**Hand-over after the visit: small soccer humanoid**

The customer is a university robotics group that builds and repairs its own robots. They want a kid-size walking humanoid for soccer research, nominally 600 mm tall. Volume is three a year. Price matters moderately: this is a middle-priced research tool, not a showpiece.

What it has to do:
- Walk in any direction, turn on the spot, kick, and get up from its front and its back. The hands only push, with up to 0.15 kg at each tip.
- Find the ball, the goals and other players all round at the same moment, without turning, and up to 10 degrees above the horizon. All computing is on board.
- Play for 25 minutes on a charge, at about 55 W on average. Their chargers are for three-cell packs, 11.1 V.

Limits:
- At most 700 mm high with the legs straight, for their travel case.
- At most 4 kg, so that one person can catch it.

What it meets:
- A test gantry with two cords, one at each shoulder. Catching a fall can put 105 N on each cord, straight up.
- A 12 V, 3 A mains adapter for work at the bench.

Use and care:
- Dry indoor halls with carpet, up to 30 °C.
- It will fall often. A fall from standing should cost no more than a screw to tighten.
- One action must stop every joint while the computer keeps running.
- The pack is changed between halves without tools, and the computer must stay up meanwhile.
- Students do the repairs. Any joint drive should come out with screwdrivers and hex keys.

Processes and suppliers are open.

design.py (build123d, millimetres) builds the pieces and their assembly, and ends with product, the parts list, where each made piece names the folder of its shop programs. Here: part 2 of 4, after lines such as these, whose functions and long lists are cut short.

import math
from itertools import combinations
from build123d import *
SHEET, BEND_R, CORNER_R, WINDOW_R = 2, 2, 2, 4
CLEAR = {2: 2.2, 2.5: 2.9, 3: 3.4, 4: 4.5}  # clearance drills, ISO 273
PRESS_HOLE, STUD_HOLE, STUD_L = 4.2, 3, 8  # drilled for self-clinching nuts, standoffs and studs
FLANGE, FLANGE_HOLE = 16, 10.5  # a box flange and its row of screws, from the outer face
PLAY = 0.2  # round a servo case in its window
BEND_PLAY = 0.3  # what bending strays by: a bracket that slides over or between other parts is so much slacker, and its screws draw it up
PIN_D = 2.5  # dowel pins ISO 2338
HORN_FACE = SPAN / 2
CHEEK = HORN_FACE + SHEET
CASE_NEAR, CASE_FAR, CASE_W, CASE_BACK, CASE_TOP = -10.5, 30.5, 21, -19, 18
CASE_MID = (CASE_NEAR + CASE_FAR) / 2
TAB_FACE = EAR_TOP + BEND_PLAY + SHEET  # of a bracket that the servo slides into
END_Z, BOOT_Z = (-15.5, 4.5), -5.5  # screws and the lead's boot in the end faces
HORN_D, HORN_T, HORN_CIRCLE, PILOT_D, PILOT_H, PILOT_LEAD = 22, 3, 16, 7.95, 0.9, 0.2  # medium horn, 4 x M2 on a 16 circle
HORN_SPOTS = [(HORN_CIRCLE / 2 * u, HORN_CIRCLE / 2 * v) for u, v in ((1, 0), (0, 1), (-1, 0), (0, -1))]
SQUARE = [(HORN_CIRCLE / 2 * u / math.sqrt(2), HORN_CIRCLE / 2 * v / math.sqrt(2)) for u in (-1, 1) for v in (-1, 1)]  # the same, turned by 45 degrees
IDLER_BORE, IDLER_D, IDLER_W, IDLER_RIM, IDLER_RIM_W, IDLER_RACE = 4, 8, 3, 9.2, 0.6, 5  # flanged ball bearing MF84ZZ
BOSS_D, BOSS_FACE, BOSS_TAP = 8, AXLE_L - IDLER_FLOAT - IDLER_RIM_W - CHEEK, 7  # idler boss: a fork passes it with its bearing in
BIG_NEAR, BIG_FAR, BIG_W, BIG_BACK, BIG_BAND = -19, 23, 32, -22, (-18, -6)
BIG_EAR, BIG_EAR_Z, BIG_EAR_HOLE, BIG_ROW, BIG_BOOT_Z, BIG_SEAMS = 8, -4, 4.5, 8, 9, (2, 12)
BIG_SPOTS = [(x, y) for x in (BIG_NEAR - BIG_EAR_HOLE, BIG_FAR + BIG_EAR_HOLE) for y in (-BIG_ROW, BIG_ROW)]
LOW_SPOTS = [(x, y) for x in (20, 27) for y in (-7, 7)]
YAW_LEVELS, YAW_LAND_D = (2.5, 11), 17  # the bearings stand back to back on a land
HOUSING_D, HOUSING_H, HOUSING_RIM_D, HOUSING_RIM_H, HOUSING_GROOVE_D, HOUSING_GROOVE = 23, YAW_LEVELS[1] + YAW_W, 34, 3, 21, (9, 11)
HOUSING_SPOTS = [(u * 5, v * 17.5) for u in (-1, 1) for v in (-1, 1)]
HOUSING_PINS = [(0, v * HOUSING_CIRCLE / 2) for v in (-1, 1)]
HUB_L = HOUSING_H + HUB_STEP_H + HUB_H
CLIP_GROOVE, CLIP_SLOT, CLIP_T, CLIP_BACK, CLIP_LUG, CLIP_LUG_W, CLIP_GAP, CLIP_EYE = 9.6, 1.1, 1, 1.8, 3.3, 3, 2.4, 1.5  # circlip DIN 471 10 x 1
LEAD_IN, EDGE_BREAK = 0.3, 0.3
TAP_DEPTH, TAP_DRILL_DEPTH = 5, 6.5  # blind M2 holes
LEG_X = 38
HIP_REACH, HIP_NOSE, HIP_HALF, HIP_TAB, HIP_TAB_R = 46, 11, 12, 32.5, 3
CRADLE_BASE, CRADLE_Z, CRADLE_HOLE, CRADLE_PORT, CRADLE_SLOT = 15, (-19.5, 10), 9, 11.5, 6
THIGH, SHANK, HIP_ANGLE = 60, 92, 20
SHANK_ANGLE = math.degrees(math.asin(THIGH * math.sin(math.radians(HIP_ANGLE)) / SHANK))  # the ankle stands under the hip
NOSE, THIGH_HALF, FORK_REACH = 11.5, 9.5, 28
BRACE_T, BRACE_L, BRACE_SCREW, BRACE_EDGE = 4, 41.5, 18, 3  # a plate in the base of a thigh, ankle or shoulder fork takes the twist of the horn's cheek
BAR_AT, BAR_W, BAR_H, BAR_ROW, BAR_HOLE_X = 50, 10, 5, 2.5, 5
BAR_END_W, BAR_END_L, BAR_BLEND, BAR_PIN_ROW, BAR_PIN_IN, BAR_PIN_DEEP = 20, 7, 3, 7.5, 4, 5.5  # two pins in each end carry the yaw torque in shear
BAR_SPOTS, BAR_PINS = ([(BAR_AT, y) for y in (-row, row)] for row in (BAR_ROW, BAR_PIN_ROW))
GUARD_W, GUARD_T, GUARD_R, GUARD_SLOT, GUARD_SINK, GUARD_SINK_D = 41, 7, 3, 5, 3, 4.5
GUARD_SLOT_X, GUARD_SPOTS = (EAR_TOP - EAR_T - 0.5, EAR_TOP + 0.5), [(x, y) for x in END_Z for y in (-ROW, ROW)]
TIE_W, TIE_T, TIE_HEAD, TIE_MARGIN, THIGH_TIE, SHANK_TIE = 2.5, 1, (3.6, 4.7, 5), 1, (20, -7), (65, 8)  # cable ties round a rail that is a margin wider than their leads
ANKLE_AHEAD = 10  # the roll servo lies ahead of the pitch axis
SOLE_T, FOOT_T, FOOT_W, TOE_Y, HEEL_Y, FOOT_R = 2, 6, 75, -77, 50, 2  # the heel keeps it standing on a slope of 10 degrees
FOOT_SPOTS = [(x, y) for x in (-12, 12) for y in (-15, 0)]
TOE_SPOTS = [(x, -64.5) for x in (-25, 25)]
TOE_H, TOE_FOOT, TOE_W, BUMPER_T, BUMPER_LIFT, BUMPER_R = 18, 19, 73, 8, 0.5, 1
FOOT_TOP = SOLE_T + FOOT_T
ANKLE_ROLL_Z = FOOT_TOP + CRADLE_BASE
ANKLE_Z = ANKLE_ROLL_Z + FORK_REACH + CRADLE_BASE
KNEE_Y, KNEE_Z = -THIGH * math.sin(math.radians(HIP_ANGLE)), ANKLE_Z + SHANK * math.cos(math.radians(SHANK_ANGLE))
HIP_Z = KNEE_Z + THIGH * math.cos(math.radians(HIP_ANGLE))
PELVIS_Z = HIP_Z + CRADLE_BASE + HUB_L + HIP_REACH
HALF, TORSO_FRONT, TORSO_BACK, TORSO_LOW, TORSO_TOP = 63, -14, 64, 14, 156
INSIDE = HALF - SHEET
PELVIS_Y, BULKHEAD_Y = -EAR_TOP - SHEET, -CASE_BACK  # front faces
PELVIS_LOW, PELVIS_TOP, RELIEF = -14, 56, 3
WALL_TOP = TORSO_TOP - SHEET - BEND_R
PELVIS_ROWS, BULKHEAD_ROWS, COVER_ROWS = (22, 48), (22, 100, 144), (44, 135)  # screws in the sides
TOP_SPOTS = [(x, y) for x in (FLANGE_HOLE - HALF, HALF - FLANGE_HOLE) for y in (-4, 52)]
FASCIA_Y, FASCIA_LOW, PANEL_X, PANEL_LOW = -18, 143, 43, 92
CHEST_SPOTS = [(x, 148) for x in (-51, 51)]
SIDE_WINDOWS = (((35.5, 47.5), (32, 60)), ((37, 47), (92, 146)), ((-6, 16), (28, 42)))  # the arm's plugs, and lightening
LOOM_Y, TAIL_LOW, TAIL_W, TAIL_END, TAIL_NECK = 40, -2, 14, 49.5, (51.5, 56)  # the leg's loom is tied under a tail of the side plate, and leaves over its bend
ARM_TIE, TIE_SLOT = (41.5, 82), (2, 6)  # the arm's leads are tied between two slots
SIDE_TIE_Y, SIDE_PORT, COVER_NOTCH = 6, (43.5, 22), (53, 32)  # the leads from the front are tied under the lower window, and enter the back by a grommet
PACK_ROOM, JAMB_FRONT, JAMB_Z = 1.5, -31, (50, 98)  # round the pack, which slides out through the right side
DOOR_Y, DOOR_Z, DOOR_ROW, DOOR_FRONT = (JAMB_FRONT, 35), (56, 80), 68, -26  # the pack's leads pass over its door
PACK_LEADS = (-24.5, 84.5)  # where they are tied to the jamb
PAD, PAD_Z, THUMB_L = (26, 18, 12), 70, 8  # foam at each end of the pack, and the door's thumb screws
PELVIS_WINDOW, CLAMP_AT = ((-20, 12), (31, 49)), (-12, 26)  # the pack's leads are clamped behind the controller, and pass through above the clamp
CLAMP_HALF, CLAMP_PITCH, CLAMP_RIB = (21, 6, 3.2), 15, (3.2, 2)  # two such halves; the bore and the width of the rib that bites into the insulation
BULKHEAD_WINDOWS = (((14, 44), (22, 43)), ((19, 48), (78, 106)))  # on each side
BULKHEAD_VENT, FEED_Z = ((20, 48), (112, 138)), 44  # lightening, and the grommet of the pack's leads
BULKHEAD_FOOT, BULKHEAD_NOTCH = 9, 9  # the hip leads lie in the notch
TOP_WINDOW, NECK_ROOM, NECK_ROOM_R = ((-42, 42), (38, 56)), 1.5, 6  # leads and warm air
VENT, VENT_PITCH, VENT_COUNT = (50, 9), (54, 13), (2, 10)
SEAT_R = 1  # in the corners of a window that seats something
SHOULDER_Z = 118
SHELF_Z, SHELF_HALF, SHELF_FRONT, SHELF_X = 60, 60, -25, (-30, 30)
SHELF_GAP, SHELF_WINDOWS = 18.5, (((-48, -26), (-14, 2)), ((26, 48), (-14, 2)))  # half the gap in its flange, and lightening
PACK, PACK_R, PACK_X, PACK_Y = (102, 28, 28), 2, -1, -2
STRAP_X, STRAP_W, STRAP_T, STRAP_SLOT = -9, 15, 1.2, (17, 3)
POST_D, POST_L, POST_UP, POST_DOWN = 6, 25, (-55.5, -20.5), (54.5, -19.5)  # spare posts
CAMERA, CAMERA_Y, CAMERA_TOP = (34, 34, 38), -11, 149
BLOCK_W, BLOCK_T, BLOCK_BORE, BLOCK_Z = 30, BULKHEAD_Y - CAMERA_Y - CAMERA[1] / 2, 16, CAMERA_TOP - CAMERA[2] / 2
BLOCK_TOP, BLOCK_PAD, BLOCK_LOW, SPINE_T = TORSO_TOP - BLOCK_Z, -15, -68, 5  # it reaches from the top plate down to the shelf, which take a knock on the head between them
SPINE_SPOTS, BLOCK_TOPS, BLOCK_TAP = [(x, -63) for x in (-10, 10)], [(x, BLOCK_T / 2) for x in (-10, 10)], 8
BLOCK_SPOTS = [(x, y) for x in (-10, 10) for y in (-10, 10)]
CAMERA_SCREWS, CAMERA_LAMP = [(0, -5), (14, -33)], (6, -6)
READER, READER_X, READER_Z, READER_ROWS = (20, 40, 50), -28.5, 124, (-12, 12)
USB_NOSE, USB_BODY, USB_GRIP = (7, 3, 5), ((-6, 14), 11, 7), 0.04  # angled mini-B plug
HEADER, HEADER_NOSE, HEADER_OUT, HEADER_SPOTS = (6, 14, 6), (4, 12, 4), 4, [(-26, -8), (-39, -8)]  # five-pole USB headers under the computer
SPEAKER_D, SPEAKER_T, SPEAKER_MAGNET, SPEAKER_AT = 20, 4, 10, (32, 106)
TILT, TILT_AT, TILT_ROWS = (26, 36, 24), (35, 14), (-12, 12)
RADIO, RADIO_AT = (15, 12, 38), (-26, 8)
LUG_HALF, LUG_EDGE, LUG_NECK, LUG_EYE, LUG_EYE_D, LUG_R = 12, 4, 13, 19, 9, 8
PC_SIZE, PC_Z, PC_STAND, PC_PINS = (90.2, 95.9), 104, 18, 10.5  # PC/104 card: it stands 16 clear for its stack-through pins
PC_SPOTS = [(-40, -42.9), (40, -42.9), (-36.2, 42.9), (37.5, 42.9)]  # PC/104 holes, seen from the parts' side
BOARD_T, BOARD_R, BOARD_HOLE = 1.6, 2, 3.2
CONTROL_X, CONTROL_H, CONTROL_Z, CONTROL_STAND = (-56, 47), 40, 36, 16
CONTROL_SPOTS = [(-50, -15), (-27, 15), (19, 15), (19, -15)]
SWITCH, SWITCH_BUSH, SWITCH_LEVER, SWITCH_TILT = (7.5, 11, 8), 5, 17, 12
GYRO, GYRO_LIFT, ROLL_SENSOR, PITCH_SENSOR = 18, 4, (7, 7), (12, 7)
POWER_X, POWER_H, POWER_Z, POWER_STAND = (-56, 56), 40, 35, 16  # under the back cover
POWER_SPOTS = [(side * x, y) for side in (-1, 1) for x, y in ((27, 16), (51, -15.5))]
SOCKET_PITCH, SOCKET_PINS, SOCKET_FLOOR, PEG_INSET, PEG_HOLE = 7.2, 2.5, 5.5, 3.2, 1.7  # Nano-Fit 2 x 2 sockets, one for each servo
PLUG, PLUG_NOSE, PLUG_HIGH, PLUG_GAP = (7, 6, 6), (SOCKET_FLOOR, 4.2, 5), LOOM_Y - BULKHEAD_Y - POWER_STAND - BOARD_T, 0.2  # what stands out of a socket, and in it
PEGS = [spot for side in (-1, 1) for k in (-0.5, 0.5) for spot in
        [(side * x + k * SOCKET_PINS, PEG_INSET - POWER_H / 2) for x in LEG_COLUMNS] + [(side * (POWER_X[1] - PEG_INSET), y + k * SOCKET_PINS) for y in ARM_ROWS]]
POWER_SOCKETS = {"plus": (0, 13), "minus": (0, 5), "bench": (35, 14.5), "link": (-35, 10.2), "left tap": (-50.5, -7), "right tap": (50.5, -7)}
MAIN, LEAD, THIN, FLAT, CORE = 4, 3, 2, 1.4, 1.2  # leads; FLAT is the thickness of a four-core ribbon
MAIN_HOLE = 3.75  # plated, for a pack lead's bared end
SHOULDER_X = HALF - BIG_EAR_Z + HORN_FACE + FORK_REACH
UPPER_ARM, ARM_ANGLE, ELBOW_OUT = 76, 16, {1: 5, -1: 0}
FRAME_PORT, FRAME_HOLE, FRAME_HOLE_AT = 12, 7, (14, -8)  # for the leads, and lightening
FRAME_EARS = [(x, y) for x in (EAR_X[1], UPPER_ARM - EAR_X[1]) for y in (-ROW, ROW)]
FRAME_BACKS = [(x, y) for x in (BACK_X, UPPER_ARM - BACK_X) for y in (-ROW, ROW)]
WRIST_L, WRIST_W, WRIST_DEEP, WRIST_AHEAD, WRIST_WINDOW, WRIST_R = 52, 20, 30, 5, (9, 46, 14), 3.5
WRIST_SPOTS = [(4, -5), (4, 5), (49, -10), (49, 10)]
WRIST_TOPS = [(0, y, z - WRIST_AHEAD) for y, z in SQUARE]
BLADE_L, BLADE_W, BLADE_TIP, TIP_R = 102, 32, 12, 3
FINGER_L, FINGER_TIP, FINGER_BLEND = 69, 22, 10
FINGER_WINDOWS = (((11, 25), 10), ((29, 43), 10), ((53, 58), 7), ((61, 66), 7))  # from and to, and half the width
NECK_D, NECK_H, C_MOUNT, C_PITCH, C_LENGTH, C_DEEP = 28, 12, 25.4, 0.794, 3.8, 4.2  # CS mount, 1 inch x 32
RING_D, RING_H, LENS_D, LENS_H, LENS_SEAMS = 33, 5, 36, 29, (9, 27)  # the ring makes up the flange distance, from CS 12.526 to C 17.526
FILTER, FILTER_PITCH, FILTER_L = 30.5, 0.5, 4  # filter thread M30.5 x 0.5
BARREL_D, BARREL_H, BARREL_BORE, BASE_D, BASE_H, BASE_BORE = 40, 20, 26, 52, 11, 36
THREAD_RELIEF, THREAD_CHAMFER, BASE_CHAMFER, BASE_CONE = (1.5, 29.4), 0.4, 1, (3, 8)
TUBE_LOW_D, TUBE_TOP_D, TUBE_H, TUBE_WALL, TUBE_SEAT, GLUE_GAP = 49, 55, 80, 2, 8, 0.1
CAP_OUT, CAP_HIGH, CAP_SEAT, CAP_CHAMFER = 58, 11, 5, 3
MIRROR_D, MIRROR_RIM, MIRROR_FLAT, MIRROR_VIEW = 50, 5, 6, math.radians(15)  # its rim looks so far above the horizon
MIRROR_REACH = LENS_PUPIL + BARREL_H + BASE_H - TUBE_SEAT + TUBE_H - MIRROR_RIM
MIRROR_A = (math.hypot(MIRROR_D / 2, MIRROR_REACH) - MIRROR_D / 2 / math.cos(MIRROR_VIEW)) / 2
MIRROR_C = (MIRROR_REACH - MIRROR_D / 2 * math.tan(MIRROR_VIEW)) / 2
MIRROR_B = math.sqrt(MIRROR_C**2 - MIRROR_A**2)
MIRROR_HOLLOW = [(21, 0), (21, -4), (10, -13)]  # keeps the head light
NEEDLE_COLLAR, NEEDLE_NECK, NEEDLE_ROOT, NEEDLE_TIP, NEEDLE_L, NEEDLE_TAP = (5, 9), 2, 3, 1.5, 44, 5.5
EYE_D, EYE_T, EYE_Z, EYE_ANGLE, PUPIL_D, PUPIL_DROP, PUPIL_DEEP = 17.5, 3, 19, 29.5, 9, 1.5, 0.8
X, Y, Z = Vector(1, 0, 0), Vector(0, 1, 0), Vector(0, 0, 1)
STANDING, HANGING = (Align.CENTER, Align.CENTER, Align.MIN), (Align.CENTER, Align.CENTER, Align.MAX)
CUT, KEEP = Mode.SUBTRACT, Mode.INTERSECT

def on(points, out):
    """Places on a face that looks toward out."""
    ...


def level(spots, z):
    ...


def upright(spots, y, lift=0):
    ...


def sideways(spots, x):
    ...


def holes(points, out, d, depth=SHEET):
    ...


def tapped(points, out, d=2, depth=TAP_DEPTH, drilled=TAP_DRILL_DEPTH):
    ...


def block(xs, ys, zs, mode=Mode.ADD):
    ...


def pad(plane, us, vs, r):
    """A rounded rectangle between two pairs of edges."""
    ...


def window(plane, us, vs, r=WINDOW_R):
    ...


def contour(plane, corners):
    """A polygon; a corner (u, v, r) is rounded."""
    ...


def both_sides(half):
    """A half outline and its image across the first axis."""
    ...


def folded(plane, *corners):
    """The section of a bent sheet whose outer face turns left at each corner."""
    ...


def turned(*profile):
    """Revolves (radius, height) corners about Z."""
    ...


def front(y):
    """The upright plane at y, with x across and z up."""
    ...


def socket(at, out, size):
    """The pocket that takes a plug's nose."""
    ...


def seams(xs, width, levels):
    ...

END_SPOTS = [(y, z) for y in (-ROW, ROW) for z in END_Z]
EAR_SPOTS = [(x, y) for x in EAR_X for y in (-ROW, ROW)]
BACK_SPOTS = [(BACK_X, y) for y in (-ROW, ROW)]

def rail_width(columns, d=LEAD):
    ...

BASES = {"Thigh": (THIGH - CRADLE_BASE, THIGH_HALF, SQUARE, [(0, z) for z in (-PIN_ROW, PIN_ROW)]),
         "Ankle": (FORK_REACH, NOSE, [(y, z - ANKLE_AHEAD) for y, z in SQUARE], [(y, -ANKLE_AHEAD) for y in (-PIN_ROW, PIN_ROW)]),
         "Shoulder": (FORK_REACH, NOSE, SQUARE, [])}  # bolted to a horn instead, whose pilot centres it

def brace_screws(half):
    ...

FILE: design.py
def make_forearm_frame():
    with BuildPart() as part:
        block((0, WRIST_L), (-WRIST_W / 2, WRIST_W / 2), (-WRIST_DEEP / 2, WRIST_DEEP / 2))
        extrude(pad(Plane.XY, WRIST_WINDOW[:2], (-WRIST_WINDOW[2] / 2, WRIST_WINDOW[2] / 2), WRIST_R), WRIST_DEEP / 2, both=True, mode=CUT)
        tapped(WRIST_TOPS, -X)
        for side in (-1, 1):
            tapped(upright(WRIST_SPOTS, side * WRIST_W / 2), Y * side)
    return part.part


def make_forearm_blade():
    with BuildPart() as part:
        extrude(folded(Plane.XY, (BLADE_L, SHEET - BLADE_TIP), (BLADE_L, SHEET), (0, SHEET)), BLADE_W / 2, both=True)
        fillet(part.edges().filter_by(Axis.X).group_by(Axis.Y)[0], TIP_R)
        holes(upright(WRIST_SPOTS, SHEET), Y, CLEAR[2])
    return part.part


def make_finger():
    with BuildPart() as part:
        extrude(contour(Plane.XY, both_sides([(0, WRIST_DEEP / 2, CORNER_R), (WRIST_L, WRIST_DEEP / 2, FINGER_BLEND), (FINGER_L, FINGER_TIP / 2, TIP_R)])), SHEET, dir=Z)
        for xs, half in FINGER_WINDOWS:
            window(Plane.XY, xs, (-half, half), CORNER_R)
        holes(level(WRIST_SPOTS, SHEET), Z, CLEAR[2])
    return part.part


# ---------------------------------------------------------------- torso
PELVIS_SCREWS = [(PELVIS_Y + FLANGE_HOLE, z) for z in PELVIS_ROWS]
BULKHEAD_SCREWS = [(BULKHEAD_Y + FLANGE_HOLE, z) for z in BULKHEAD_ROWS]
COVER_SCREWS = [(TORSO_BACK - FLANGE_HOLE, z) for z in COVER_ROWS]
SHOULDER_SCREWS = [(y, SHOULDER_Z + x) for x, y in BIG_SPOTS]
SHELF_SCREWS = [(x, SHELF_Z - SHEET + FLANGE_HOLE) for x in SHELF_X]
READER_SCREWS = [(READER_X, READER_Z + z) for z in READER_ROWS]
TILT_SCREWS = [(TILT_AT[0], TILT_AT[1] + y) for y in TILT_ROWS]
DOOR_SCREWS = [(y, DOOR_ROW) for y in (DOOR_FRONT, BULKHEAD_Y + FLANGE_HOLE)]
PC_STANDS = [(-x, y) for x, y in PC_SPOTS]  # the card faces backward
BLOCK_SCREWS = [(x, BULKHEAD_Y - y) for x, y in BLOCK_TOPS]
CLAMP_SCREWS = [(CLAMP_AT[0] + x, CLAMP_AT[1]) for x in (-CLAMP_PITCH / 2, CLAMP_PITCH / 2)]
COVER_HALF = INSIDE - BEND_PLAY
SIDE_TIE = (SIDE_TIE_Y, SIDE_WINDOWS[2][1][0] - rail_width(2) / 2)


def flange_nut_holes(spots):
    holes(sideways(spots, INSIDE), X, PRESS_HOLE, 2 * INSIDE)


def tie_slot(face, at, edge):
    """Beside the rail of leads that run fore and aft: edge is the rail's, from its middle."""
    y, z = at[0], at[1] + edge
    window(face, (y - TIE_SLOT[1] / 2, y + TIE_SLOT[1] / 2), (z, z + math.copysign(TIE_SLOT[0], edge)), SEAT_R / 2)


def make_side_plate():
    face, rail = Plane.YZ.offset(HALF), rail_width(3) / 2
    with BuildPart() as part:
        extrude(folded(front(TORSO_FRONT), (TAIL_END, TAIL_LOW), (HALF, TAIL_LOW), (HALF, TORSO_TOP), (HALF - FLANGE, TORSO_TOP)), TORSO_BACK - TORSO_FRONT, dir=Y)
        fore, aft = LOOM_Y - TAIL_W / 2, LOOM_Y + TAIL_W / 2
        side = [(TORSO_FRONT, TORSO_TOP), (TORSO_FRONT, TORSO_LOW, CORNER_R), (fore, TORSO_LOW, CORNER_R), (fore, TAIL_LOW), (aft, TAIL_LOW), (aft, TORSO_LOW, CORNER_R), (TORSO_BACK, TORSO_LOW, CORNER_R), (TORSO_BACK, TORSO_TOP)]
        extrude(contour(face, side), FLANGE, both=True, mode=KEEP)
        for edge in (-1, 1):
            window(Plane.XY.offset(TAIL_LOW), TAIL_NECK, (LOOM_Y + edge * rail, LOOM_Y + edge * TAIL_W), SEAT_R)
            slot = ARM_TIE[0] + edge * rail_width(2) / 2
            window(face, (slot, slot + edge * TIE_SLOT[0]), (ARM_TIE[1] - TIE_SLOT[1] / 2, ARM_TIE[1] + TIE_SLOT[1] / 2), SEAT_R / 2)
        window(face, (TORSO_FRONT - WINDOW_R, BIG_W / 2 + PLAY), (SHOULDER_Z + BIG_NEAR - PLAY, SHOULDER_Z + BIG_FAR + PLAY), SEAT_R)
        for ys, zs in SIDE_WINDOWS:
            window(face, ys, zs)
        tie_slot(face, SIDE_TIE, -rail_width(2) / 2)
        holes([(HALF, *SIDE_PORT)], X, FRAME_PORT)
        holes(sideways(PELVIS_SCREWS + BULKHEAD_SCREWS + COVER_SCREWS, HALF), X, CLEAR[2.5])
        holes(sideways(SHOULDER_SCREWS, HALF), X, PRESS_HOLE)
        holes(level(TOP_SPOTS[2:], TORSO_TOP), Z, PRESS_HOLE)
    return part.part


def make_right_side_plate():
    """It has the pack's opening, with a jamb for the door."""
    face, (low, high), room = Plane.YZ.offset(-HALF), JAMB_Z, PACK[1] / 2 + PACK_ROOM
    with BuildPart() as part:
        mirror(make_side_plate(), Plane.YZ, mode=Mode.ADD)
        extrude(contour(face, [(TORSO_FRONT, low), (TORSO_FRONT, high), (JAMB_FRONT, high, WINDOW_R), (JAMB_FRONT, low, WINDOW_R)]), SHEET, dir=X)
        window(face, (PACK_Y - room, PACK_Y + room), (SHELF_Z - PACK_ROOM, SHELF_Z + PACK[2] + PACK_ROOM), CORNER_R)
        for edge in (-1, 1):
            tie_slot(face, PACK_LEADS, edge * rail_width(1, MAIN) / 2)
        holes(sideways(DOOR_SCREWS[:1], -HALF), -X, PRESS_HOLE)
        holes(sideways(DOOR_SCREWS[1:], -HALF), -X, CLEAR[3])
    return part.part


def make_pack_door():
    with BuildPart() as part:
        extrude(pad(Plane.YZ, DOOR_Y, DOOR_Z, WINDOW_R), SHEET)
        holes(sideways(DOOR_SCREWS, SHEET), X, CLEAR[3])
    return part.part


def make_pack_pad():
    with BuildPart() as part:
        extrude(pad(Plane.XY, (-PAD[0] / 2, PAD[0] / 2), (-PAD[1] / 2, PAD[1] / 2), CORNER_R), PAD[2])
    return part.part


def make_pelvis_plate():
    face, neck, wing = front(PELVIS_Y), INSIDE - SHEET - BEND_R - 1, TORSO_LOW - RELIEF
    with BuildPart() as part:
        extrude(folded(Plane.XY.offset(TORSO_LOW), (-INSIDE, PELVIS_Y + FLANGE), (-INSIDE, PELVIS_Y), (INSIDE, PELVIS_Y), (INSIDE, PELVIS_Y + FLANGE)), PELVIS_TOP - TORSO_LOW, dir=Z)
        half = [(neck, TORSO_LOW), (neck, wing, SEAT_R), (HALF, wing, CORNER_R), (HALF, PELVIS_LOW, CORNER_R)]
        extrude(contour(face, half + [(-c[0], *c[1:]) for c in reversed(half)]), SHEET, dir=Y)
        for side in (-1, 1):
            window(face, (side * (LEG_X - CASE_FAR - PLAY), side * (LEG_X - CASE_NEAR + PLAY)), (-CASE_W / 2 - PLAY, CASE_W / 2 + PLAY), SEAT_R)
            holes([(side * LEG_X, PELVIS_Y, 0)], -Y, HORN_D + 3 * PLAY)
            holes([(side * (LEG_X - x), PELVIS_Y, z) for x, z in EAR_SPOTS], -Y, CLEAR[2.5])
        window(face, *PELVIS_WINDOW)
        holes(upright(CONTROL_SPOTS, PELVIS_Y, CONTROL_Z) + upright(CLAMP_SCREWS, PELVIS_Y), -Y, PRESS_HOLE)
        flange_nut_holes(PELVIS_SCREWS)
    return part.part


def make_bulkhead():
    """Carries the backs of the hip servos, the camera, the power board and the computer."""
    face = front(BULKHEAD_Y)
    with BuildPart() as part:
        extrude(folded(Plane.XY.offset(TORSO_LOW), (-INSIDE, BULKHEAD_Y + FLANGE), (-INSIDE, BULKHEAD_Y), (INSIDE, BULKHEAD_Y), (INSIDE, BULKHEAD_Y + FLANGE)), WALL_TOP - TORSO_LOW, dir=Z)
        extrude(pad(face, (-LEG_X - BULKHEAD_FOOT, LEG_X + BULKHEAD_FOOT), (-BULKHEAD_FOOT, TORSO_LOW + BULKHEAD_FOOT), WINDOW_R), SHEET, dir=Y)
        for side in (-1, 1):
            holes([(side * LEG_X, BULKHEAD_Y, 0)], -Y, BOSS_D + PLAY)
            holes([(side * (LEG_X - x), BULKHEAD_Y, z) for x, z in BACK_SPOTS], -Y, CLEAR[2])
        window(face, (-BULKHEAD_NOTCH, BULKHEAD_NOTCH), (-2 * BULKHEAD_FOOT, BULKHEAD_NOTCH))
        for (near, far), zs in BULKHEAD_WINDOWS:
            window(face, (near, far), zs)
            window(face, (-far, -near), zs)
        window(face, *BULKHEAD_VENT)
        holes([(0, BULKHEAD_Y, BLOCK_Z)], -Y, BLOCK_BORE)
        holes([(0, BULKHEAD_Y, FEED_Z)], -Y, FRAME_PORT)
        holes(upright(CHEST_SPOTS + READER_SCREWS, BULKHEAD_Y) + upright(BLOCK_SPOTS + SPINE_SPOTS, BULKHEAD_Y, BLOCK_Z), -Y, CLEAR[3])
        holes(upright(SHELF_SCREWS, BULKHEAD_Y) + upright(PC_STANDS, BULKHEAD_Y, PC_Z) + upright(POWER_SPOTS, BULKHEAD_Y, POWER_Z), -Y, PRESS_HOLE)
        flange_nut_holes(BULKHEAD_SCREWS)
        holes(sideways(DOOR_SCREWS[1:], -INSIDE), -X, PRESS_HOLE)
    return part.part


def make_back_cover():
    with BuildPart() as part:
        extrude(folded(Plane.XY.offset(TORSO_LOW), (COVER_HALF, TORSO_BACK - FLANGE), (COVER_HALF, TORSO_BACK), (-COVER_HALF, TORSO_BACK), (-COVER_HALF, TORSO_BACK - FLANGE)), WALL_TOP - TORSO_LOW, dir=Z)
        with BuildSketch(front(TORSO_BACK)):
            with Locations((0, (TORSO_LOW + WALL_TOP) / 2)):
                with GridLocations(*VENT_PITCH, *VENT_COUNT):
                    SlotOverall(*VENT)
        extrude(amount=SHEET, mode=CUT)
        extrude(pad(Plane.YZ, (0, COVER_NOTCH[0]), (0, COVER_NOTCH[1]), CORNER_R), HALF, both=True, mode=CUT)  # for the grommets
        flange_nut_holes(COVER_SCREWS)
    return part.part


def make_top_plate():
    top, neck = TORSO_TOP + SHEET, CAMERA[0] / 2 + NECK_ROOM
    with BuildPart() as part:
        extrude(folded(Plane.YZ, (TORSO_BACK, top), (FASCIA_Y, top), (FASCIA_Y, PANEL_LOW)), HALF, both=True)
        fillet(part.edges().filter_by(Axis.Z).group_by(Axis.Y)[-1], CORNER_R)
        left, sill = READER_X - READER[0] / 2 - 0.5, READER_Z + READER[2] / 2 + 0.5
        fascia = [(-HALF, top), (-HALF, FASCIA_LOW, CORNER_R), (left, FASCIA_LOW, SEAT_R), (left, sill), (neck, sill), (neck, PANEL_LOW, CORNER_R),
                  (PANEL_X, PANEL_LOW, CORNER_R), (PANEL_X, FASCIA_LOW, SEAT_R), (HALF, FASCIA_LOW, CORNER_R), (HALF, top)]
        extrude(contour(Plane.XZ, fascia), TORSO_BACK, both=True, mode=KEEP)
        extrude(pad(Plane.XY.offset(top), (-neck, neck), (FASCIA_Y - neck, CAMERA_Y + neck), NECK_ROOM_R), sill - top - 1, mode=CUT)  # for the camera's neck
        window(Plane.XY.offset(top), *TOP_WINDOW)
        holes(level(TOP_SPOTS + TILT_SCREWS, top), Z, CLEAR[2.5])
        holes(level(BLOCK_SCREWS, top), Z, CLEAR[3])
        holes(upright(CHEST_SPOTS, FASCIA_Y), -Y, CLEAR[3])
    return part.part


def make_battery_shelf():
    with BuildPart() as part:
        extrude(folded(Plane.YZ, (SHELF_FRONT, -SHEET), (BULKHEAD_Y, -SHEET), (BULKHEAD_Y, FLANGE - SHEET)), SHELF_HALF, both=True)
        fillet(part.edges().filter_by(Axis.Z).group_by(Axis.Y)[0], CORNER_R)
        ahead, behind = PACK_Y - PACK[1] / 2, PACK_Y + PACK[1] / 2
        window(Plane.XY, (STRAP_X - STRAP_SLOT[0] / 2, STRAP_X + STRAP_SLOT[0] / 2), (ahead - STRAP_SLOT[1], ahead), SEAT_R)  # the strap's slot
        extrude(pad(Plane.XY, (-SHELF_GAP, SHELF_GAP), (behind, BULKHEAD_Y + FLANGE), CORNER_R), FLANGE, both=True, mode=CUT)  # for the strap and the camera block
        for xs, ys in SHELF_WINDOWS:
            window(Plane.XY, xs, ys)
        holes(level([POST_UP], 0), Z, CLEAR[3])
        holes(level([POST_DOWN], 0), Z, STUD_HOLE)  # a flush stud
        holes(upright(SHELF_SCREWS, BULKHEAD_Y, -SHELF_Z), Y, CLEAR[2.5])
    return part.part


def make_hanging_lug():
    with BuildPart() as part:
        with BuildSketch():
            add(contour(Plane.XY, both_sides([(-LUG_EDGE, LUG_HALF, CORNER_R), (LUG_EDGE, LUG_HALF, WINDOW_R), (LUG_NECK, LUG_R), (LUG_EYE, LUG_R)])))
            with Locations((LUG_EYE, 0)):
                Circle(LUG_R)
                Circle(LUG_EYE_D / 2, mode=CUT)
        extrude(amount=SHEET, dir=Z)
        holes([(0, y, SHEET) for y in (-BIG_ROW, BIG_ROW)], Z, CLEAR[2.5])
    return part.part


def make_camera_block():
    """Y points up from the camera's middle, Z forward from the bulkhead."""
    across = (-BLOCK_W / 2, BLOCK_W / 2)
    with BuildPart() as part:
        block(across, (BLOCK_PAD, BLOCK_TOP), (0, BLOCK_T))
        block(across, (BLOCK_LOW, BLOCK_PAD), (0, SPINE_T))
        holes([(0, 0, BLOCK_T)], Z, BLOCK_BORE, BLOCK_T)
        holes(level(BLOCK_SPOTS, BLOCK_T), Z, CLEAR[3], BLOCK_T)
        holes(level(SPINE_SPOTS, SPINE_T), Z, 3, SPINE_T)  # tapped through
        tapped(upright(BLOCK_TOPS, BLOCK_TOP), Y, 3, BLOCK_TAP, BLOCK_TAP + 1.5)
    return part.part


def bare_board(xs, high, spots):
    extrude(pad(Plane.XY, xs, (-high / 2, high / 2), BOARD_R), BOARD_T)
    holes(level(spots, BOARD_T), Z, BOARD_HOLE, BOARD_T)


def make_controller_board():
    with BuildPart() as part:
        bare_board(CONTROL_X, CONTROL_H, CONTROL_SPOTS)
    return part.part


def make_power_board():
    with BuildPart() as part:
        bare_board(POWER_X, POWER_H, POWER_SPOTS)
        holes(level(PEGS, BOARD_T), Z, PEG_HOLE, BOARD_T)  # the bus sockets' pegs
        holes(level([POWER_SOCKETS["plus"], POWER_SOCKETS["minus"]], BOARD_T), Z, MAIN_HOLE, BOARD_T)
    return part.part


# ---------------------------------------------------------------- bought: electrics
def make_computer():
    with BuildPart() as part:
        Box(*PC_SIZE, BOARD_T, align=STANDING)
        holes(level(PC_SPOTS, BOARD_T), Z, BOARD_HOLE, BOARD_T)
        block((-20, 25), (-20, 25), (BOARD_T, 7))  # heat sink
        for k in range(8):
            block((-20 + 6.2 * k, -18.4 + 6.2 * k), (-20, 25), (7, 20))
        block((-42, -26), (-28, 30), (BOARD_T, 6))  # memory
        for xs, ys in (((-40, 41), (-36.5, -31.5)), ((-20, 31), (-41.5, -36.5))):
            block(xs, ys, (-PC_PINS, BOARD_T + 11))  # the PC/104 bus, with its pins
        block((-28, 28), (PC_SIZE[1] / 2 - 9, PC_SIZE[1] / 2), (BOARD_T, 10))  # the radio's socket
        block((32, 42), (-20, -6), (BOARD_T, 8))  # supply and serial port
        for spot in HEADER_SPOTS:
            with Locations(spot):
                Box(*HEADER, align=HANGING)
            socket((*spot, -HEADER[2]), -Z, HEADER_NOSE)
    return part.part


def make_battery():
    with BuildPart() as part:
        Box(*PACK, align=STANDING)
        fillet(part.edges(), PACK_R)
    return part.part


def make_strap():
    ahead, behind = PACK_Y - PACK[1] / 2, PACK_Y + PACK[1] / 2
    loop = contour(Plane.YZ, [(ahead, -SHEET), (behind, -SHEET), (behind, PACK[2], PACK_R), (ahead, PACK[2], PACK_R)])
    with BuildPart() as part:
        extrude(offset(loop, STRAP_T, mode=Mode.PRIVATE), STRAP_W / 2, both=True)
        extrude(loop, STRAP_W / 2, both=True, mode=CUT)
    return part.part


def make_card_reader():
    w, deep, h = READER
    with BuildPart() as part:
        block((-w / 2, w / 2), (-deep, 0), (-h / 2, h / 2))
        block((1.5 - w / 2, w / 2 - 1.5), (-deep, 2 - deep), (1.5 - h / 2, h / 2 - 1.5), CUT)
        block((-6, -3), (-deep, 2 - deep), (-21, 21))  # ejector
        block((1, 6), (-deep, 2 - deep), (-21.5, 21.5))  # the card's edge
        block((-2, 0), (-deep, 12 - deep), (-21, 21), CUT)
        holes([(0, 0, z) for z in READER_ROWS], Y, 3, TAP_DEPTH)
        socket((0, -deep / 2, -h / 2), -Z, USB_NOSE)
    return part.part


def make_speaker():
    with BuildPart() as part:
        rim = SPEAKER_D / 2
        turned((0, 0), (SPEAKER_MAGNET / 2, 0), (SPEAKER_MAGNET / 2, 1.5), (rim - 2.3, 1.5), (rim - 1.9, 3), (rim, 3), (rim, SPEAKER_T), (rim - 1.6, SPEAKER_T), (rim - 1.6, 3.7), (3.6, 2.8), (0, 3.7))
    return part.part


def make_tilt_sensor():
    with BuildPart() as part:
        Box(*TILT, align=STANDING)
        chamfer(part.edges().group_by(Axis.Z)[-1], 1)
        holes([(0, y, 0) for y in TILT_ROWS], -Z, 2.5, TAP_DEPTH)
    return part.part


def make_radio():
    with BuildPart() as part:
        Box(*RADIO, align=STANDING)
        fillet(part.edges().filter_by(Axis.Z), 2)
        seams((-RADIO[0] / 2, RADIO[0] / 2), RADIO[1], (RADIO[2] * 0.6,))
    return part.part


SWITCH_PIVOT = (0, SWITCH[1] / 2 + SWITCH_BUSH - 3, SWITCH[2] / 2)


def make_switch_case():
    with BuildPart() as part:
        Box(*SWITCH, align=STANDING)
        mouth = (0, SWITCH[1] / 2 + SWITCH_BUSH, SWITCH[2] / 2)
        with Locations(*on([mouth], Y)):
            Cylinder(2.75, SWITCH_BUSH, align=HANGING)
        holes([mouth], Y, 3.3, SWITCH_BUSH)
    return part.part


def make_switch_lever():
    with BuildPart() as part:
        Sphere(1.6)
        Cone(0.9, 1.3, SWITCH_LEVER, align=STANDING)
        with Locations((0, 0, SWITCH_LEVER)):
            Sphere(1.35)
    return part.part


def make_gyro(sensor):
    """The roll sensor feels turning about Z, the pitch sensor about its own length, X."""
    with BuildPart() as part:
        block((-GYRO / 2, 2.5 - GYRO / 2), (-5, 5), (0, GYRO_LIFT))  # pin header
        block((GYRO / 2 - 2.5, GYRO / 2), (-5, 5), (0, GYRO_LIFT))
        block((-GYRO / 2, GYRO / 2), (-GYRO / 2, GYRO / 2), (GYRO_LIFT, GYRO_LIFT + 1))
        block((-sensor[0] / 2, sensor[0] / 2), (-sensor[1] / 2, sensor[1] / 2), (1, GYRO_LIFT))
    return part.part


def make_servo_plug():
    """X points out of the socket, and the latch lies on top."""
    length, wide, high = PLUG
    with BuildPart() as part:
        block((0, length), (-wide / 2, wide / 2), (-high / 2, high / 2))
        block((-PLUG_NOSE[0], 0), *((-size / 2, size / 2) for size in PLUG_NOSE[1:]))
        block((0, length / 2), (-wide / 4, wide / 4), (high / 2, high / 2 + 2))
        holes([(length, 0, 0)], X, LEAD, length + PLUG_NOSE[0])
    return part.part

def make_usb_plug():
    """Z points out of the socket, and the lead leaves along X."""
    xs, wide, high = USB_BODY
    with BuildPart() as part:
        extrude(pad(Plane.XY, xs, (-wide / 2, wide / 2), CORNER_R), high)
        Box(USB_NOSE[0] + USB_GRIP, *USB_NOSE[1:], align=HANGING)
    return part.part


def make_header_plug():
    with BuildPart() as part:
        Box(*HEADER[:2], HEADER_OUT, align=STANDING)
        Box(HEADER_NOSE[0] + USB_GRIP, *HEADER_NOSE[1:], align=HANGING)
    return part.part


def make_plug(length, wide, high, poles=2):
    """A keyed, latched wire-to-wire housing; the lead enters at X = 0."""
    with BuildPart() as part:
        extrude(pad(Plane.YZ, (-0.4 * wide, 0.4 * wide), (-0.4 * high, 0.4 * high), high / 5), length / 2)
        extrude(pad(Plane.YZ.offset(length * 0.4), (-wide / 2, wide / 2), (-high / 2, high / 2), high / 5), length * 0.3)  # collar
        extrude(pad(Plane.YZ.offset(length * 0.7), (-0.35 * wide, 0.35 * wide), (-0.35 * high, 0.35 * high), high / 5), length * 0.3)
        block((length * 0.45, length * 0.7), (-wide / 6, wide / 6), (high / 2, high / 2 + 1.5))  # latch
        pitch = 2 * wide / (3 * poles)
        holes([(length, pitch * (k - (poles - 1) / 2), 0) for k in range(poles)], X, 0.75 * pitch, length / 4)
    return part.part


# ---------------------------------------------------------------- head
def knurl(d, z0, z1, count=36):
    with BuildSketch(Plane.XY.offset(z0)) as flutes:
        with PolarLocations(d / 2, count):
            Rectangle(0.8, 1.2)
    extrude(flutes.sketch, z1 - z0, mode=CUT)


def make_camera():
    with BuildPart() as part:
        Box(*CAMERA, align=HANGING)
        chamfer(part.edges().filter_by(Axis.Z), 1)
        Cylinder(NECK_D / 2, NECK_H, align=STANDING)
        holes([(0, 0, NECK_H)], Z, C_MOUNT, NECK_H)
        holes(upright(BLOCK_SPOTS, CAMERA[1] / 2, -CAMERA[2] / 2), Y, 3, 6)
        socket((0, 0, -CAMERA[2]), -Z, USB_NOSE)
        holes([(CAMERA_LAMP[0], CAMERA_LAMP[1] - USB_BODY[1] / 2, -CAMERA[2])], -Z, 3, 0.5)  # its lamp
        holes(upright(CAMERA_SCREWS, -CAMERA[1] / 2), -Y, 3.6, 1)  # the case's sunk screws
        holes(upright(CAMERA_SCREWS, -CAMERA[1] / 2), -Y, 1.4, 1.8)
    return part.part


def make_lens_ring():
    with BuildPart() as part:
        turned((11, -C_LENGTH), (C_MOUNT / 2, -C_LENGTH), (C_MOUNT / 2, 0), (RING_D / 2, 0), (RING_D / 2, RING_H), (C_MOUNT / 2, RING_H), (C_MOUNT / 2, RING_H - C_DEEP), (11, RING_H - C_DEEP))
        knurl(RING_D, 0.5, RING_H - 0.5, 24)
    return part.part


def make_lens():
    floor = LENS_H - FILTER_L - 1
    with BuildPart() as part:
        turned((0, -C_LENGTH), (C_MOUNT / 2, -C_LENGTH), (C_MOUNT / 2, 0), (LENS_D / 2 - 1, 0), (LENS_D / 2 - 1, 5), (LENS_D / 2 - 2, 5), (LENS_D / 2 - 2, 6), (LENS_D / 2, 6), (LENS_D / 2, LENS_H),
               (FILTER / 2, LENS_H), (FILTER / 2, floor), (9, floor), (8, floor - 2), (0, floor - 1))
        knurl(LENS_D - 2, 0.5, 4.5)
        for z in LENS_SEAMS:  # between its rings
            revolve(contour(Plane.XZ, [(LENS_D / 2 - 0.4, z), (LENS_D / 2 + 0.1, z - 0.5), (LENS_D / 2 + 0.1, z + 0.5)]), Axis.Z, mode=CUT)
    return part.part


def make_mirror_base():
    top, (relief, neck) = BARREL_H + BASE_H, THREAD_RELIEF
    seat = (TUBE_LOW_D + GLUE_GAP) / 2
    with BuildPart() as part:
        turned((BARREL_BORE / 2, -FILTER_L), (FILTER / 2 - THREAD_CHAMFER, -FILTER_L), (FILTER / 2, THREAD_CHAMFER - FILTER_L), (FILTER / 2, -relief), (neck / 2, -relief), (neck / 2, 0),
               (BARREL_D / 2 - EDGE_BREAK, 0), (BARREL_D / 2, EDGE_BREAK), (BARREL_D / 2, BARREL_H), (BASE_D / 2 - BASE_CHAMFER, BARREL_H), (BASE_D / 2, BARREL_H + BASE_CHAMFER), (BASE_D / 2, top - EDGE_BREAK), (BASE_D / 2 - EDGE_BREAK, top),
               (seat + LEAD_IN, top), (seat, top - LEAD_IN), (seat, top - TUBE_SEAT), (BASE_BORE / 2, top - TUBE_SEAT), (BASE_BORE / 2, BASE_CONE[1]), (BARREL_BORE / 2, BASE_CONE[0]))
    return part.part


def tube_wall(less):
    return [(TUBE_LOW_D / 2 - less, 0), (TUBE_LOW_D / 2 - less, TUBE_SEAT), (TUBE_TOP_D / 2 - less, TUBE_H - CAP_SEAT), (TUBE_TOP_D / 2 - less, TUBE_H)]


def make_clear_tube():
    with BuildPart() as part:
        turned(*tube_wall(0), *reversed(tube_wall(TUBE_WALL)))
    return part.part


def make_mirror_cap():
    seat = (TUBE_TOP_D + GLUE_GAP) / 2
    with BuildPart() as part:
        turned((CLEAR[3] / 2, CAP_SEAT), (seat, CAP_SEAT), (seat, LEAD_IN), (seat + LEAD_IN, 0), (CAP_OUT / 2 - EDGE_BREAK, 0), (CAP_OUT / 2, EDGE_BREAK),
               (CAP_OUT / 2, CAP_HIGH - CAP_CHAMFER), (CAP_OUT / 2 - CAP_CHAMFER, CAP_HIGH), (CLEAR[3] / 2, CAP_HIGH))
    return part.part


def mirror_point(t, scale=1.0):
    """A point of the hyperbola, as radius and height under the cap."""
    return (scale * MIRROR_B * math.sinh(t), scale * MIRROR_A * math.cosh(t) + MIRROR_C - MIRROR_REACH - MIRROR_RIM)


MIRROR_FROM, MIRROR_TO = (math.asinh(d / 2 / MIRROR_B) for d in (MIRROR_FLAT, MIRROR_D))
MIRROR_TIP = mirror_point(MIRROR_FROM)[1]


def make_mirror():
    tip, rim, weight = mirror_point(MIRROR_FROM), mirror_point(MIRROR_TO), math.cosh((MIRROR_TO - MIRROR_FROM) / 2)
    with BuildPart() as part:
        with BuildSketch(Plane.XZ):
            with BuildLine():
                Polyline(tip, (CLEAR[3] / 2, MIRROR_TIP), (CLEAR[3] / 2, MIRROR_HOLLOW[-1][1]), *reversed(MIRROR_HOLLOW), (MIRROR_D / 2, 0), rim)
                Bezier(rim, mirror_point((MIRROR_FROM + MIRROR_TO) / 2, 1 / weight), tip, weights=[1, weight, 1])
            make_face()
        revolve(axis=Axis.Z)
    return part.part


def make_needle():
    d, high = NEEDLE_COLLAR
    with BuildPart() as part:
        turned((0, 0), (d / 2, 0), (d / 2, -high), (NEEDLE_ROOT / 2, -high - NEEDLE_NECK), (NEEDLE_TIP / 2, -NEEDLE_L), (0, -NEEDLE_L))
        tapped([(0, 0, 0)], Z, 3, NEEDLE_TAP, NEEDLE_TAP + 1.5)
    return part.part


def make_eye():
    """Its foam back lies round the lens barrel, whose axis is Y at Z = -LENS_D / 2."""
    with BuildPart() as part:
        turned((0, -2), (EYE_D / 2, -2), (EYE_D / 2, EYE_T, 0.8), (0, EYE_T))
        with Locations(Pos(0, 0, -LENS_D / 2) * Rot(90, 0, 0)):
            Cylinder(LENS_D / 2, 2 * EYE_D, mode=CUT)
        holes([(0, -PUPIL_DROP, EYE_T)], Z, PUPIL_D, PUPIL_DEEP)
    return part.part


def make_pupil():
    with BuildPart() as part:
        Cylinder(PUPIL_D / 2, PUPIL_DEEP, align=STANDING)
    return part.part


# ---------------------------------------------------------------- where the copies go, and in which order
places, servos, rails, bodies, joins, joints, drives, cables = {}, {}, {}, {"torso": []}, [], [], [], []
TORSO = Pos(0, 0, PELVIS_Z)
SIDES = (("left", 1), ("right", -1))
LEG_HORN_SCREW, BRACED_HORN_SCREW, ARM_HORN_SCREW = "Cap screw M2x5", "Cap screw M2x10", "Screw M2x5"  # the legs' horns, the yaw hubs and the shoulder pitch horns take four of class 12.9 at 0.45 N m, which hold the servo's stall by friction


def frame(origin, x_dir, z_dir):
    return Plane(origin, x_dir, z_dir).location


def point(at, *xyz):
    return [round(v, 3) for v in (at * Pos(*xyz)).position]


def way(at, v):
    return [round(c, 5) for c in (at * Pos(v)).position - at.position]


def copy(body, piece, at):
    places.setdefault(piece, []).append(at)
    bodies.setdefault(body, []).append(name := f"{piece}-{len(places[piece])}")
    return name


def put(steps, names, out=None, travel=40):
    steps.append({"put": names, **({"from": list(out), "travel": travel} if out is not None else {})})
    return names[0]


def fit(steps, body, piece, at, out=None, travel=40):
    return put(steps, [copy(body, piece, at)], out, travel)


def drive_in(steps, body, piece, at, points, out, travel=14):
    """Screws, nuts or standoffs on one face."""
    names = [copy(body, piece, at * spot) for spot in on(points, out)]
    put(steps, names, way(at, out), travel)
    return names


def press_in(steps, piece, plate, points, out, at=TORSO):
    joins.extend([name, plate, "press"] for name in drive_in(steps, "torso", piece, at, points, out, 6))


def stand_in(steps, length, plate, points, out):
    """Self-clinching standoffs go in from the far face."""
    names = [copy("torso", f"Standoff M3x{length}", TORSO * spot) for spot in on(points, out)]
    put(steps, names, -out, length + 2)
    joins.extend([name, plate, "press"] for name in names)


def pin_in(steps, body, length, holder, at, points, out, sunk):
    """Dowel pins are pressed in by sunk, and stand out of the face by the rest."""
    joins.extend([name, holder, "press"] for name in drive_in(steps, body, f"Pin {PIN_D}x{length}", at * Pos(out * -sunk), points, out, length))


def mount(steps, name, group, out, travel):
    steps.append({"group": name, "steps": group})
    put(steps, ["@" + name], out, travel)


def servo(steps, kind, joint, fixed, moving, at, horn_at, axis, span, out, travel=50):
    case, output = copy(fixed, f"{kind} servo", at), copy(moving, f"{kind} servo output", horn_at)
    band = [copy(fixed, "Shoulder servo band", at)] if kind == "Shoulder" else []
    put(steps, [case, output, *band], out, travel)
    joints.append({"name": joint, "type": "hinge", "on": fixed, "moves": moving, "at": point(at, 0, 0, 0), "axis": list(axis), "range": [round(a, 1) for a in span]})
    drives.append({"joint": joint, "by": [case, output], "brake": False, **RATINGS[kind]})
    servos[joint] = (kind, fixed, output, at)
    return case


def horn_screws(steps, moving, horn_at, screw=LEG_HORN_SCREW):
    drive_in(steps, moving, screw, horn_at, level(HORN_SPOTS, CHEEK), Z)


def press_idler(steps, fixed, moving, at, cheek):
    """On the bench, by the bearing's flange, while the bare cheek lies on a support ring."""
    seat = at * on([(0, 0, IDLER_W - IDLER_RIM_W - CHEEK)], -Z)[0]
    rings = [copy(fixed, "Idler inner ring", seat), copy(moving, "Idler outer ring", seat)]
    put(steps, rings, way(at, -Z), 8)
    joins.append([rings[1], cheek, "press"])


def axle(steps, fixed, at):
    """It slips through the bearing, which stays in its cheek when the servo is changed."""
    drive_in(steps, fixed, "Shoulder screw", at, [(0, 0, BOSS_FACE)], -Z)


def hang(steps, name, group, fixed, moving, horn_at, off, screw=LEG_HORN_SCREW):
    """Slides a fork over its servo, draws it onto the horn's pilot, and closes the joint."""
    steps.append({"group": name, "steps": group})
    steps.append({"put": ["@" + name], "path": [[c * (PILOT_H + 0.1) for c in way(horn_at, Z)], [c * 60 for c in off]]})
    close_joint(steps, fixed, moving, horn_at, screw)


def close_joint(steps, fixed, moving, horn_at, screw=LEG_HORN_SCREW):
    horn_screws(steps, moving, horn_at, screw)
    axle(steps, fixed, horn_at)


def turned_over(at, middle):
    return at * Pos(2 * middle, 0, 0) * Rot(0, 0, 180)


def cradle_at(at, base):
    """The cradle's place on a servo, with its base toward base."""
    return at if Vector(way(at, Y)).dot(base) > 0 else turned_over(at, CASE_MID)


def end_screws(steps, body, at, case, bumper=True):
    drive_in(steps, body, "Screw M2x6", at, sideways(END_SPOTS, CASE_FAR + SHEET), X)
    if bumper:
        drive_in(steps, body, "Screw M2x6", at, sideways(END_SPOTS, CASE_NEAR - SHEET), -X)
        joins.append([fit(steps, body, "Green bumper", at * on([(CASE_NEAR, 0, BOOT_Z)], X)[0], way(at, -X), 10), case, "glue"])


def braced_link(steps, fixed, body, link, at, cradle):
    """A fork with its idler, its brace and its cradle, which two pins set square. Bolts pass all three, with nuts in the gap beside the servo."""
    (reach, half, bolts, pins), group, out = BASES[link], [], Vector(way(at, X))
    cheek = fit(steps, body, f"{link} fork", at)
    press_idler(steps, fixed, body, at, cheek)
    base = at * Pos(reach - SHEET, 0, 0)
    pin_in(group, body, 8, fit(group, body, f"{link} brace", base), base, sideways(pins, 0), X, BRACE_T)
    mount(steps, f"{body} brace", group, -out, reach + NOSE)
    drive_in(steps, body, "Screw M2x6", at, sideways(brace_screws(half), reach), X)
    fit(steps, body, "Servo cradle", cradle_at(cradle, -out), out)
    drive_in(steps, body, "Screw M2x10", base, sideways(bolts, -BRACE_T), -X)
    drive_in(steps, body, "Nut M2", at, sideways(bolts, reach + SHEET), X, 6)
    return cheek


RATINGS = {  # lasting and stall torque in N m, unloaded speed in degrees a second, at 11.1 V
    "Leg": {"rated": 1.6, "peak": 4.7, "speed": 350}, "Yaw": {"rated": 1.2, "peak": 3.6, "speed": 350},
    "Shoulder": {"rated": 1.2, "peak": 3.6, "speed": 320}, "Arm": {"rated": 0.7, "peak": 2.0, "speed": 400}}
STALL_AMPS = {"Leg": 3.6, "Yaw": 2.8, "Shoulder": 2.5, "Arm": 1.8}  # with gears that pass on about 70%
THIGH_DOWN = Vector(0, -math.sin(math.radians(HIP_ANGLE)), -math.cos(math.radians(HIP_ANGLE)))
SHANK_DOWN = Vector(0, math.sin(math.radians(SHANK_ANGLE)), -math.cos(math.radians(SHANK_ANGLE)))
KNEE_ANGLE = HIP_ANGLE + SHANK_ANGLE


def leg_frames(s):
    x = s * LEG_X
    return {"roll": frame((x, 0, PELVIS_Z), X * -s, -Y), "yaw": frame((x, 0, PELVIS_Z - HIP_REACH + SHEET), X * s, -Z), "hip": frame((x, 0, HIP_Z), Y, X * s),
            "knee": frame((x, KNEE_Y, KNEE_Z), X.cross(THIGH_DOWN), X * s), "ankle": frame((x, 0, ANKLE_Z), Y, X * s), "foot": frame((x, -ANKLE_AHEAD, ANKLE_ROLL_Z), X * s, -Y)}


def pointing(at, x_dir):
    """The same axis, with X turned to x_dir."""
    return frame(at.position, x_dir, way(at, Z))


def build_foot(side, s):
    steps, body, at = [], f"{side} foot", leg_frames(s)["foot"]
    floor = Pos(s * LEG_X, 0, 0)
    plate = fit(steps, body, "Foot plate", floor * Pos(0, 0, SOLE_T))
    fit(steps, body, "Left foot bracket" if s > 0 else "Right foot bracket", at, Z)
    toe = fit(steps, body, "Toe bracket", floor * Pos(0, TOE_Y, FOOT_TOP), Z)
    drive_in(steps, body, "Screw M2.5x6", floor, level(FOOT_SPOTS + TOE_SPOTS, FOOT_TOP + SHEET), Z)
    servo(steps, "Leg", f"{side} ankle roll", body, f"{side} ankle", at, pointing(at, Z), (0, -s, 0), (-30, 30), Z)
    joints[-1].update(on=f"{side} ankle", moves=body)
    drive_in(steps, body, "Screw M2x6", at, level(BACK_SPOTS, CASE_BACK - SHEET), -Z)
    drive_in(steps, body, "Screw M2.5x5", at, level(EAR_SPOTS, TAB_FACE), Z)
    joins.append([fit(steps, body, "Toe bumper", floor * front(TOE_Y).location * Pos(0, BUMPER_LIFT), -Y), toe, "glue"])
    joins.append([fit(steps, body, "Sole", floor, -Z, 10), plate, "glue"])
    return steps


def build_ankle(side, s):
    steps, body, f = [], f"{side} ankle", leg_frames(s)
    braced_link(steps, f"{side} foot", body, "Ankle", pointing(f["foot"], Z), f["ankle"])
    case = servo(steps, "Leg", f"{side} ankle pitch", body, f"{side} shank", f["ankle"], pointing(f["ankle"], SHANK_DOWN), -X, (-60 - SHANK_ANGLE, 90 - SHANK_ANGLE), Z)
    joints[-1].update(on=f"{side} shank", moves=body)
    end_screws(steps, body, f["ankle"], case)
    steps.append({"group": f"{side} foot", "steps": build_foot(side, s)})
    steps.append({"put": [f"@{side} foot"], "path": [[0, PILOT_H + 0.1, 0], [0, 0, -60]]})
    close_joint(steps, f"{side} foot", body, pointing(f["foot"], Z))
    return steps


def build_thigh(side, s):
    steps, body, f = [], f"{side} thigh", leg_frames(s)
    cheek = braced_link(steps, f"{side} hip", body, "Thigh", pointing(f["hip"], THIGH_DOWN), f["knee"])
    rails[body] = (body, cheek, pointing(f["hip"], THIGH_DOWN) * Pos(THIGH_TIE[0], s * THIGH_TIE[1], CHEEK) * Rot(0, 0, s * 90))
    case = servo(steps, "Leg", f"{side} knee", body, f"{side} shank", f["knee"], pointing(f["knee"], SHANK_DOWN), X, (-KNEE_ANGLE, 130 - KNEE_ANGLE), THIGH_DOWN)
    end_screws(steps, body, f["knee"], case, bumper=False)
    guard = f["knee"] * frame((CASE_NEAR - SHEET, 0, 0), Z, -X)
    fit(steps, body, "Knee guard", guard, way(guard, Z), 15)
    drive_in(steps, body, "Screw M2x10", guard, level(GUARD_SPOTS, GUARD_T - GUARD_SINK), Z)
    return steps


def build_shank(steps, side, s):
    body, f = f"{side} shank", leg_frames(s)
    knee, ankle = pointing(f["knee"], SHANK_DOWN), pointing(f["ankle"], SHANK_DOWN)
    flat = frame(knee.position, SHANK_DOWN, X)
    plates = {k: flat * Pos(0, 0, k * (HORN_FACE + SHEET / 2) - SHEET / 2) for k in (-1, 1)}
    outer = fit(steps, body, "Shank plate", plates[s], X * s, 10)
    horn_screws(steps, body, knee)
    bar = fit(group := [], body, "Cross bar", flat * frame((BAR_AT, 0, 0), Z, X))
    for end in (-1, 1):
        pin_in(group, body, 6, bar, flat, level(BAR_PINS, end * HORN_FACE), Z * end, BAR_PIN_IN)
    mount(steps, f"{side} cross bar", group, X * -s, 10)
    drive_in(steps, body, "Screw M2x6", knee, level(BAR_SPOTS, CHEEK), Z)
    mount(steps, f"{side} ankle", build_ankle(side, s), X * -s, 15)
    horn_screws(steps, body, ankle)
    inner, ends = fit(group := [], body, "Shank plate", plates[-s]), ((f"{side} thigh", knee), (f"{side} ankle", ankle))
    for fixed, at in ends:
        press_idler(group, fixed, body, at, inner)
    mount(steps, f"{side} inner plate", group, X * -s, 10)
    drive_in(steps, body, "Screw M2x6", knee, level(BAR_SPOTS, -CHEEK), -Z)
    for fixed, at in ends:
        axle(steps, fixed, at)
    rails[body] = (body, outer, knee * Pos(SHANK_TIE[0], s * SHANK_TIE[1], CHEEK) * Rot(0, 0, s * 90))


def build_yaw_bearing(fixed, moving, at):
    """The housing is warmed to drop over the lower bearing; the upper one is pressed by both rings."""
    steps = []

    def bearing(z):
        rings = [copy(moving, "Yaw bearing inner ring", at * Pos(0, 0, z)), copy(fixed, "Yaw bearing outer ring", at * Pos(0, 0, z))]
        put(steps, rings, Z, 20)
        return rings

    hub = fit(steps, moving, "Yaw hub", at)
    lower = bearing(YAW_LEVELS[1])
    housing = fit(steps, fixed, "Yaw housing", at, Z, 20)
    for inner, outer in (lower, bearing(YAW_LEVELS[0])):
        joins.extend([[inner, hub, "press"], [outer, housing, "press"]])
    joins.append([fit(steps, moving, "Circlip", at * Pos(0, 0, YAW_LEVELS[0] - CLIP_SLOT), Z, 6), hub, "snap"])  # it carries the leg when the foot is lifted
    pin_in(steps, fixed, 6, housing, at, level(HOUSING_PINS, 0), -Z, HOUSING_RIM_H)
    return steps, hub


def build_leg(side, s):
    steps, fork_body, hip, f = [], f"{side} hip fork", f"{side} hip", leg_frames(s)
    yaw, under = f["yaw"], f["yaw"] * Pos(0, 0, SHEET)
    press_idler(steps, "torso", fork_body, f["roll"], fit(steps, fork_body, "Hip fork", frame(f["roll"].position, -Z, Y * -s)))
    bearing, hub = build_yaw_bearing(fork_body, hip, under)
    mount(steps, f"{side} yaw bearing", bearing, -Z, 10)
    drive_in(steps, fork_body, "Screw M2x5", yaw, level(HOUSING_SPOTS, 0), -Z)
    servo(steps, "Yaw", f"{side} hip yaw", fork_body, hip, yaw, yaw, (0, 0, s), (-45, 45), Z, 70)  # its spline centres it before its screws are drawn up
    joins.append([servos[f"{side} hip yaw"][2], hub, "press"])
    drive_in(steps, fork_body, "Screw M2x6", under, level(LOW_SPOTS, 0), Z)
    fit(steps, hip, "Servo cradle", cradle_at(f["hip"], Z), -Z, 10)
    drive_in(steps, hip, LEG_HORN_SCREW, under, level(SQUARE, HUB_L + SHEET), Z)
    case = servo(steps, "Leg", f"{side} hip pitch", hip, f"{side} thigh", f["hip"], pointing(f["hip"], THIGH_DOWN), -X, (-60 - HIP_ANGLE, 125 - HIP_ANGLE), -Z)
    end_screws(steps, hip, f["hip"], case)
    hang(steps, f"{side} thigh", build_thigh(side, s), hip, f"{side} thigh", pointing(f["hip"], THIGH_DOWN), THIGH_DOWN)
    build_shank(steps, side, s)
    return steps


def arm_frames(s):
    down = Vector(s * math.sin(math.radians(ARM_ANGLE)), 0, -math.cos(math.radians(ARM_ANGLE)))
    roll = frame((s * SHOULDER_X, 0, PELVIS_Z + SHOULDER_Z), down, -Y)
    return {"pitch": frame((s * (HALF - BIG_EAR_Z), 0, PELVIS_Z + SHOULDER_Z), Z, X * s), "roll": roll, "elbow": turned_over(roll, UPPER_ARM / 2), "forearm": roll * Pos(UPPER_ARM, 0, 0) * Rot(0, 0, s * ELBOW_OUT[s])}


def build_forearm(side, s):
    steps, body, elbow = [], f"{side} forearm", arm_frames(s)["forearm"]
    wrist = elbow * Pos(FORK_REACH, 0, WRIST_AHEAD)
    outer = wrist * Rot(0 if s > 0 else 180, 0, 0)
    press_idler(steps, f"{side} upper arm", body, elbow, fit(steps, body, "Arm fork", elbow))
    fit(steps, body, "Forearm frame", wrist, way(elbow, X), 10)
    drive_in(steps, body, "Screw M2x6", elbow, sideways(SQUARE, FORK_REACH - SHEET), -X)
    fit(steps, body, "Forearm blade", outer * Pos(0, WRIST_W / 2, 0), way(outer, Y), 20)
    drive_in(steps, body, "Screw M2x6", outer, upright(WRIST_SPOTS, WRIST_W / 2 + SHEET), Y)
    fit(steps, body, "Finger", outer * front(-WRIST_W / 2).location, way(outer, -Y), 10)
    drive_in(steps, body, "Screw M2x6", outer, upright(WRIST_SPOTS, -WRIST_W / 2 - SHEET), -Y)
    return steps


def build_arm(steps, side, s):
    f, shoulder, upper, arm = arm_frames(s), f"{side} shoulder", f"{side} upper arm", []
    fork_at = pointing(f["roll"], X * -s)
    press_idler(group := [], upper, shoulder, fork_at, fit(group, shoulder, "Arm fork", fork_at))
    fit(group, shoulder, "Shoulder brace", fork_at * Pos(FORK_REACH - SHEET, 0, 0), way(fork_at, -X), FORK_REACH + NOSE)
    drive_in(group, shoulder, "Screw M2x6", fork_at, sideways(brace_screws(NOSE), FORK_REACH), X)
    mount(steps, f"{side} shoulder fork", group, X * s, 10)
    drive_in(steps, shoulder, BRACED_HORN_SCREW, fork_at, sideways(SQUARE, FORK_REACH - SHEET - BRACE_T), -X)
    frame_at = f["elbow"] if s > 0 else f["roll"]
    web = fit(arm, upper, "Upper arm frame", frame_at)
    joins.append([drive_in(arm, upper, "Grommet", frame_at, [(UPPER_ARM / 2, CRADLE_BASE, BOOT_Z)], Y, 8)[0], web, "snap"])  # slit: it opens for the plugs
    servo(arm, "Arm", f"{side} shoulder roll", upper, shoulder, f["roll"], fork_at, (0, -s, 0), (-ARM_ANGLE, 100 - ARM_ANGLE), way(f["roll"], -X))
    joints[-1].update(on=shoulder, moves=upper)
    servo(arm, "Arm", f"{side} elbow", upper, f"{side} forearm", f["elbow"], f["forearm"], (0, s, 0), (ELBOW_OUT[s] - 15, ELBOW_OUT[s] + 120), way(f["roll"], X))
    drive_in(arm, upper, "Screw M2x6", f["roll"], level(FRAME_BACKS, CASE_BACK - SHEET), -Z)
    drive_in(arm, upper, "Screw M2.5x5", f["roll"], level(FRAME_EARS, TAB_FACE), Z)
    hang(arm, f"{side} forearm", build_forearm(side, s), upper, f"{side} forearm", f["forearm"], way(f["forearm"], X), ARM_HORN_SCREW)
    steps.append({"group": f"{side} arm", "steps": arm})
    steps.append({"put": [f"@{side} arm"], "path": [[0, PILOT_H + 0.1, 0], [s * 60, 0, 0]]})
    close_joint(steps, upper, shoulder, fork_at, ARM_HORN_SCREW)


HEAD = TORSO * Pos(0, CAMERA_Y, CAMERA_TOP)
CONTROL = TORSO * front(PELVIS_Y + SHEET - CONTROL_STAND).location * Pos(0, CONTROL_Z)
POWER = TORSO * frame((0, BULKHEAD_Y + POWER_STAND, POWER_Z), -X, Y)
CLAMP = TORSO * front(PELVIS_Y - CLAMP_HALF[2]).location * Pos(CLAMP_AT)
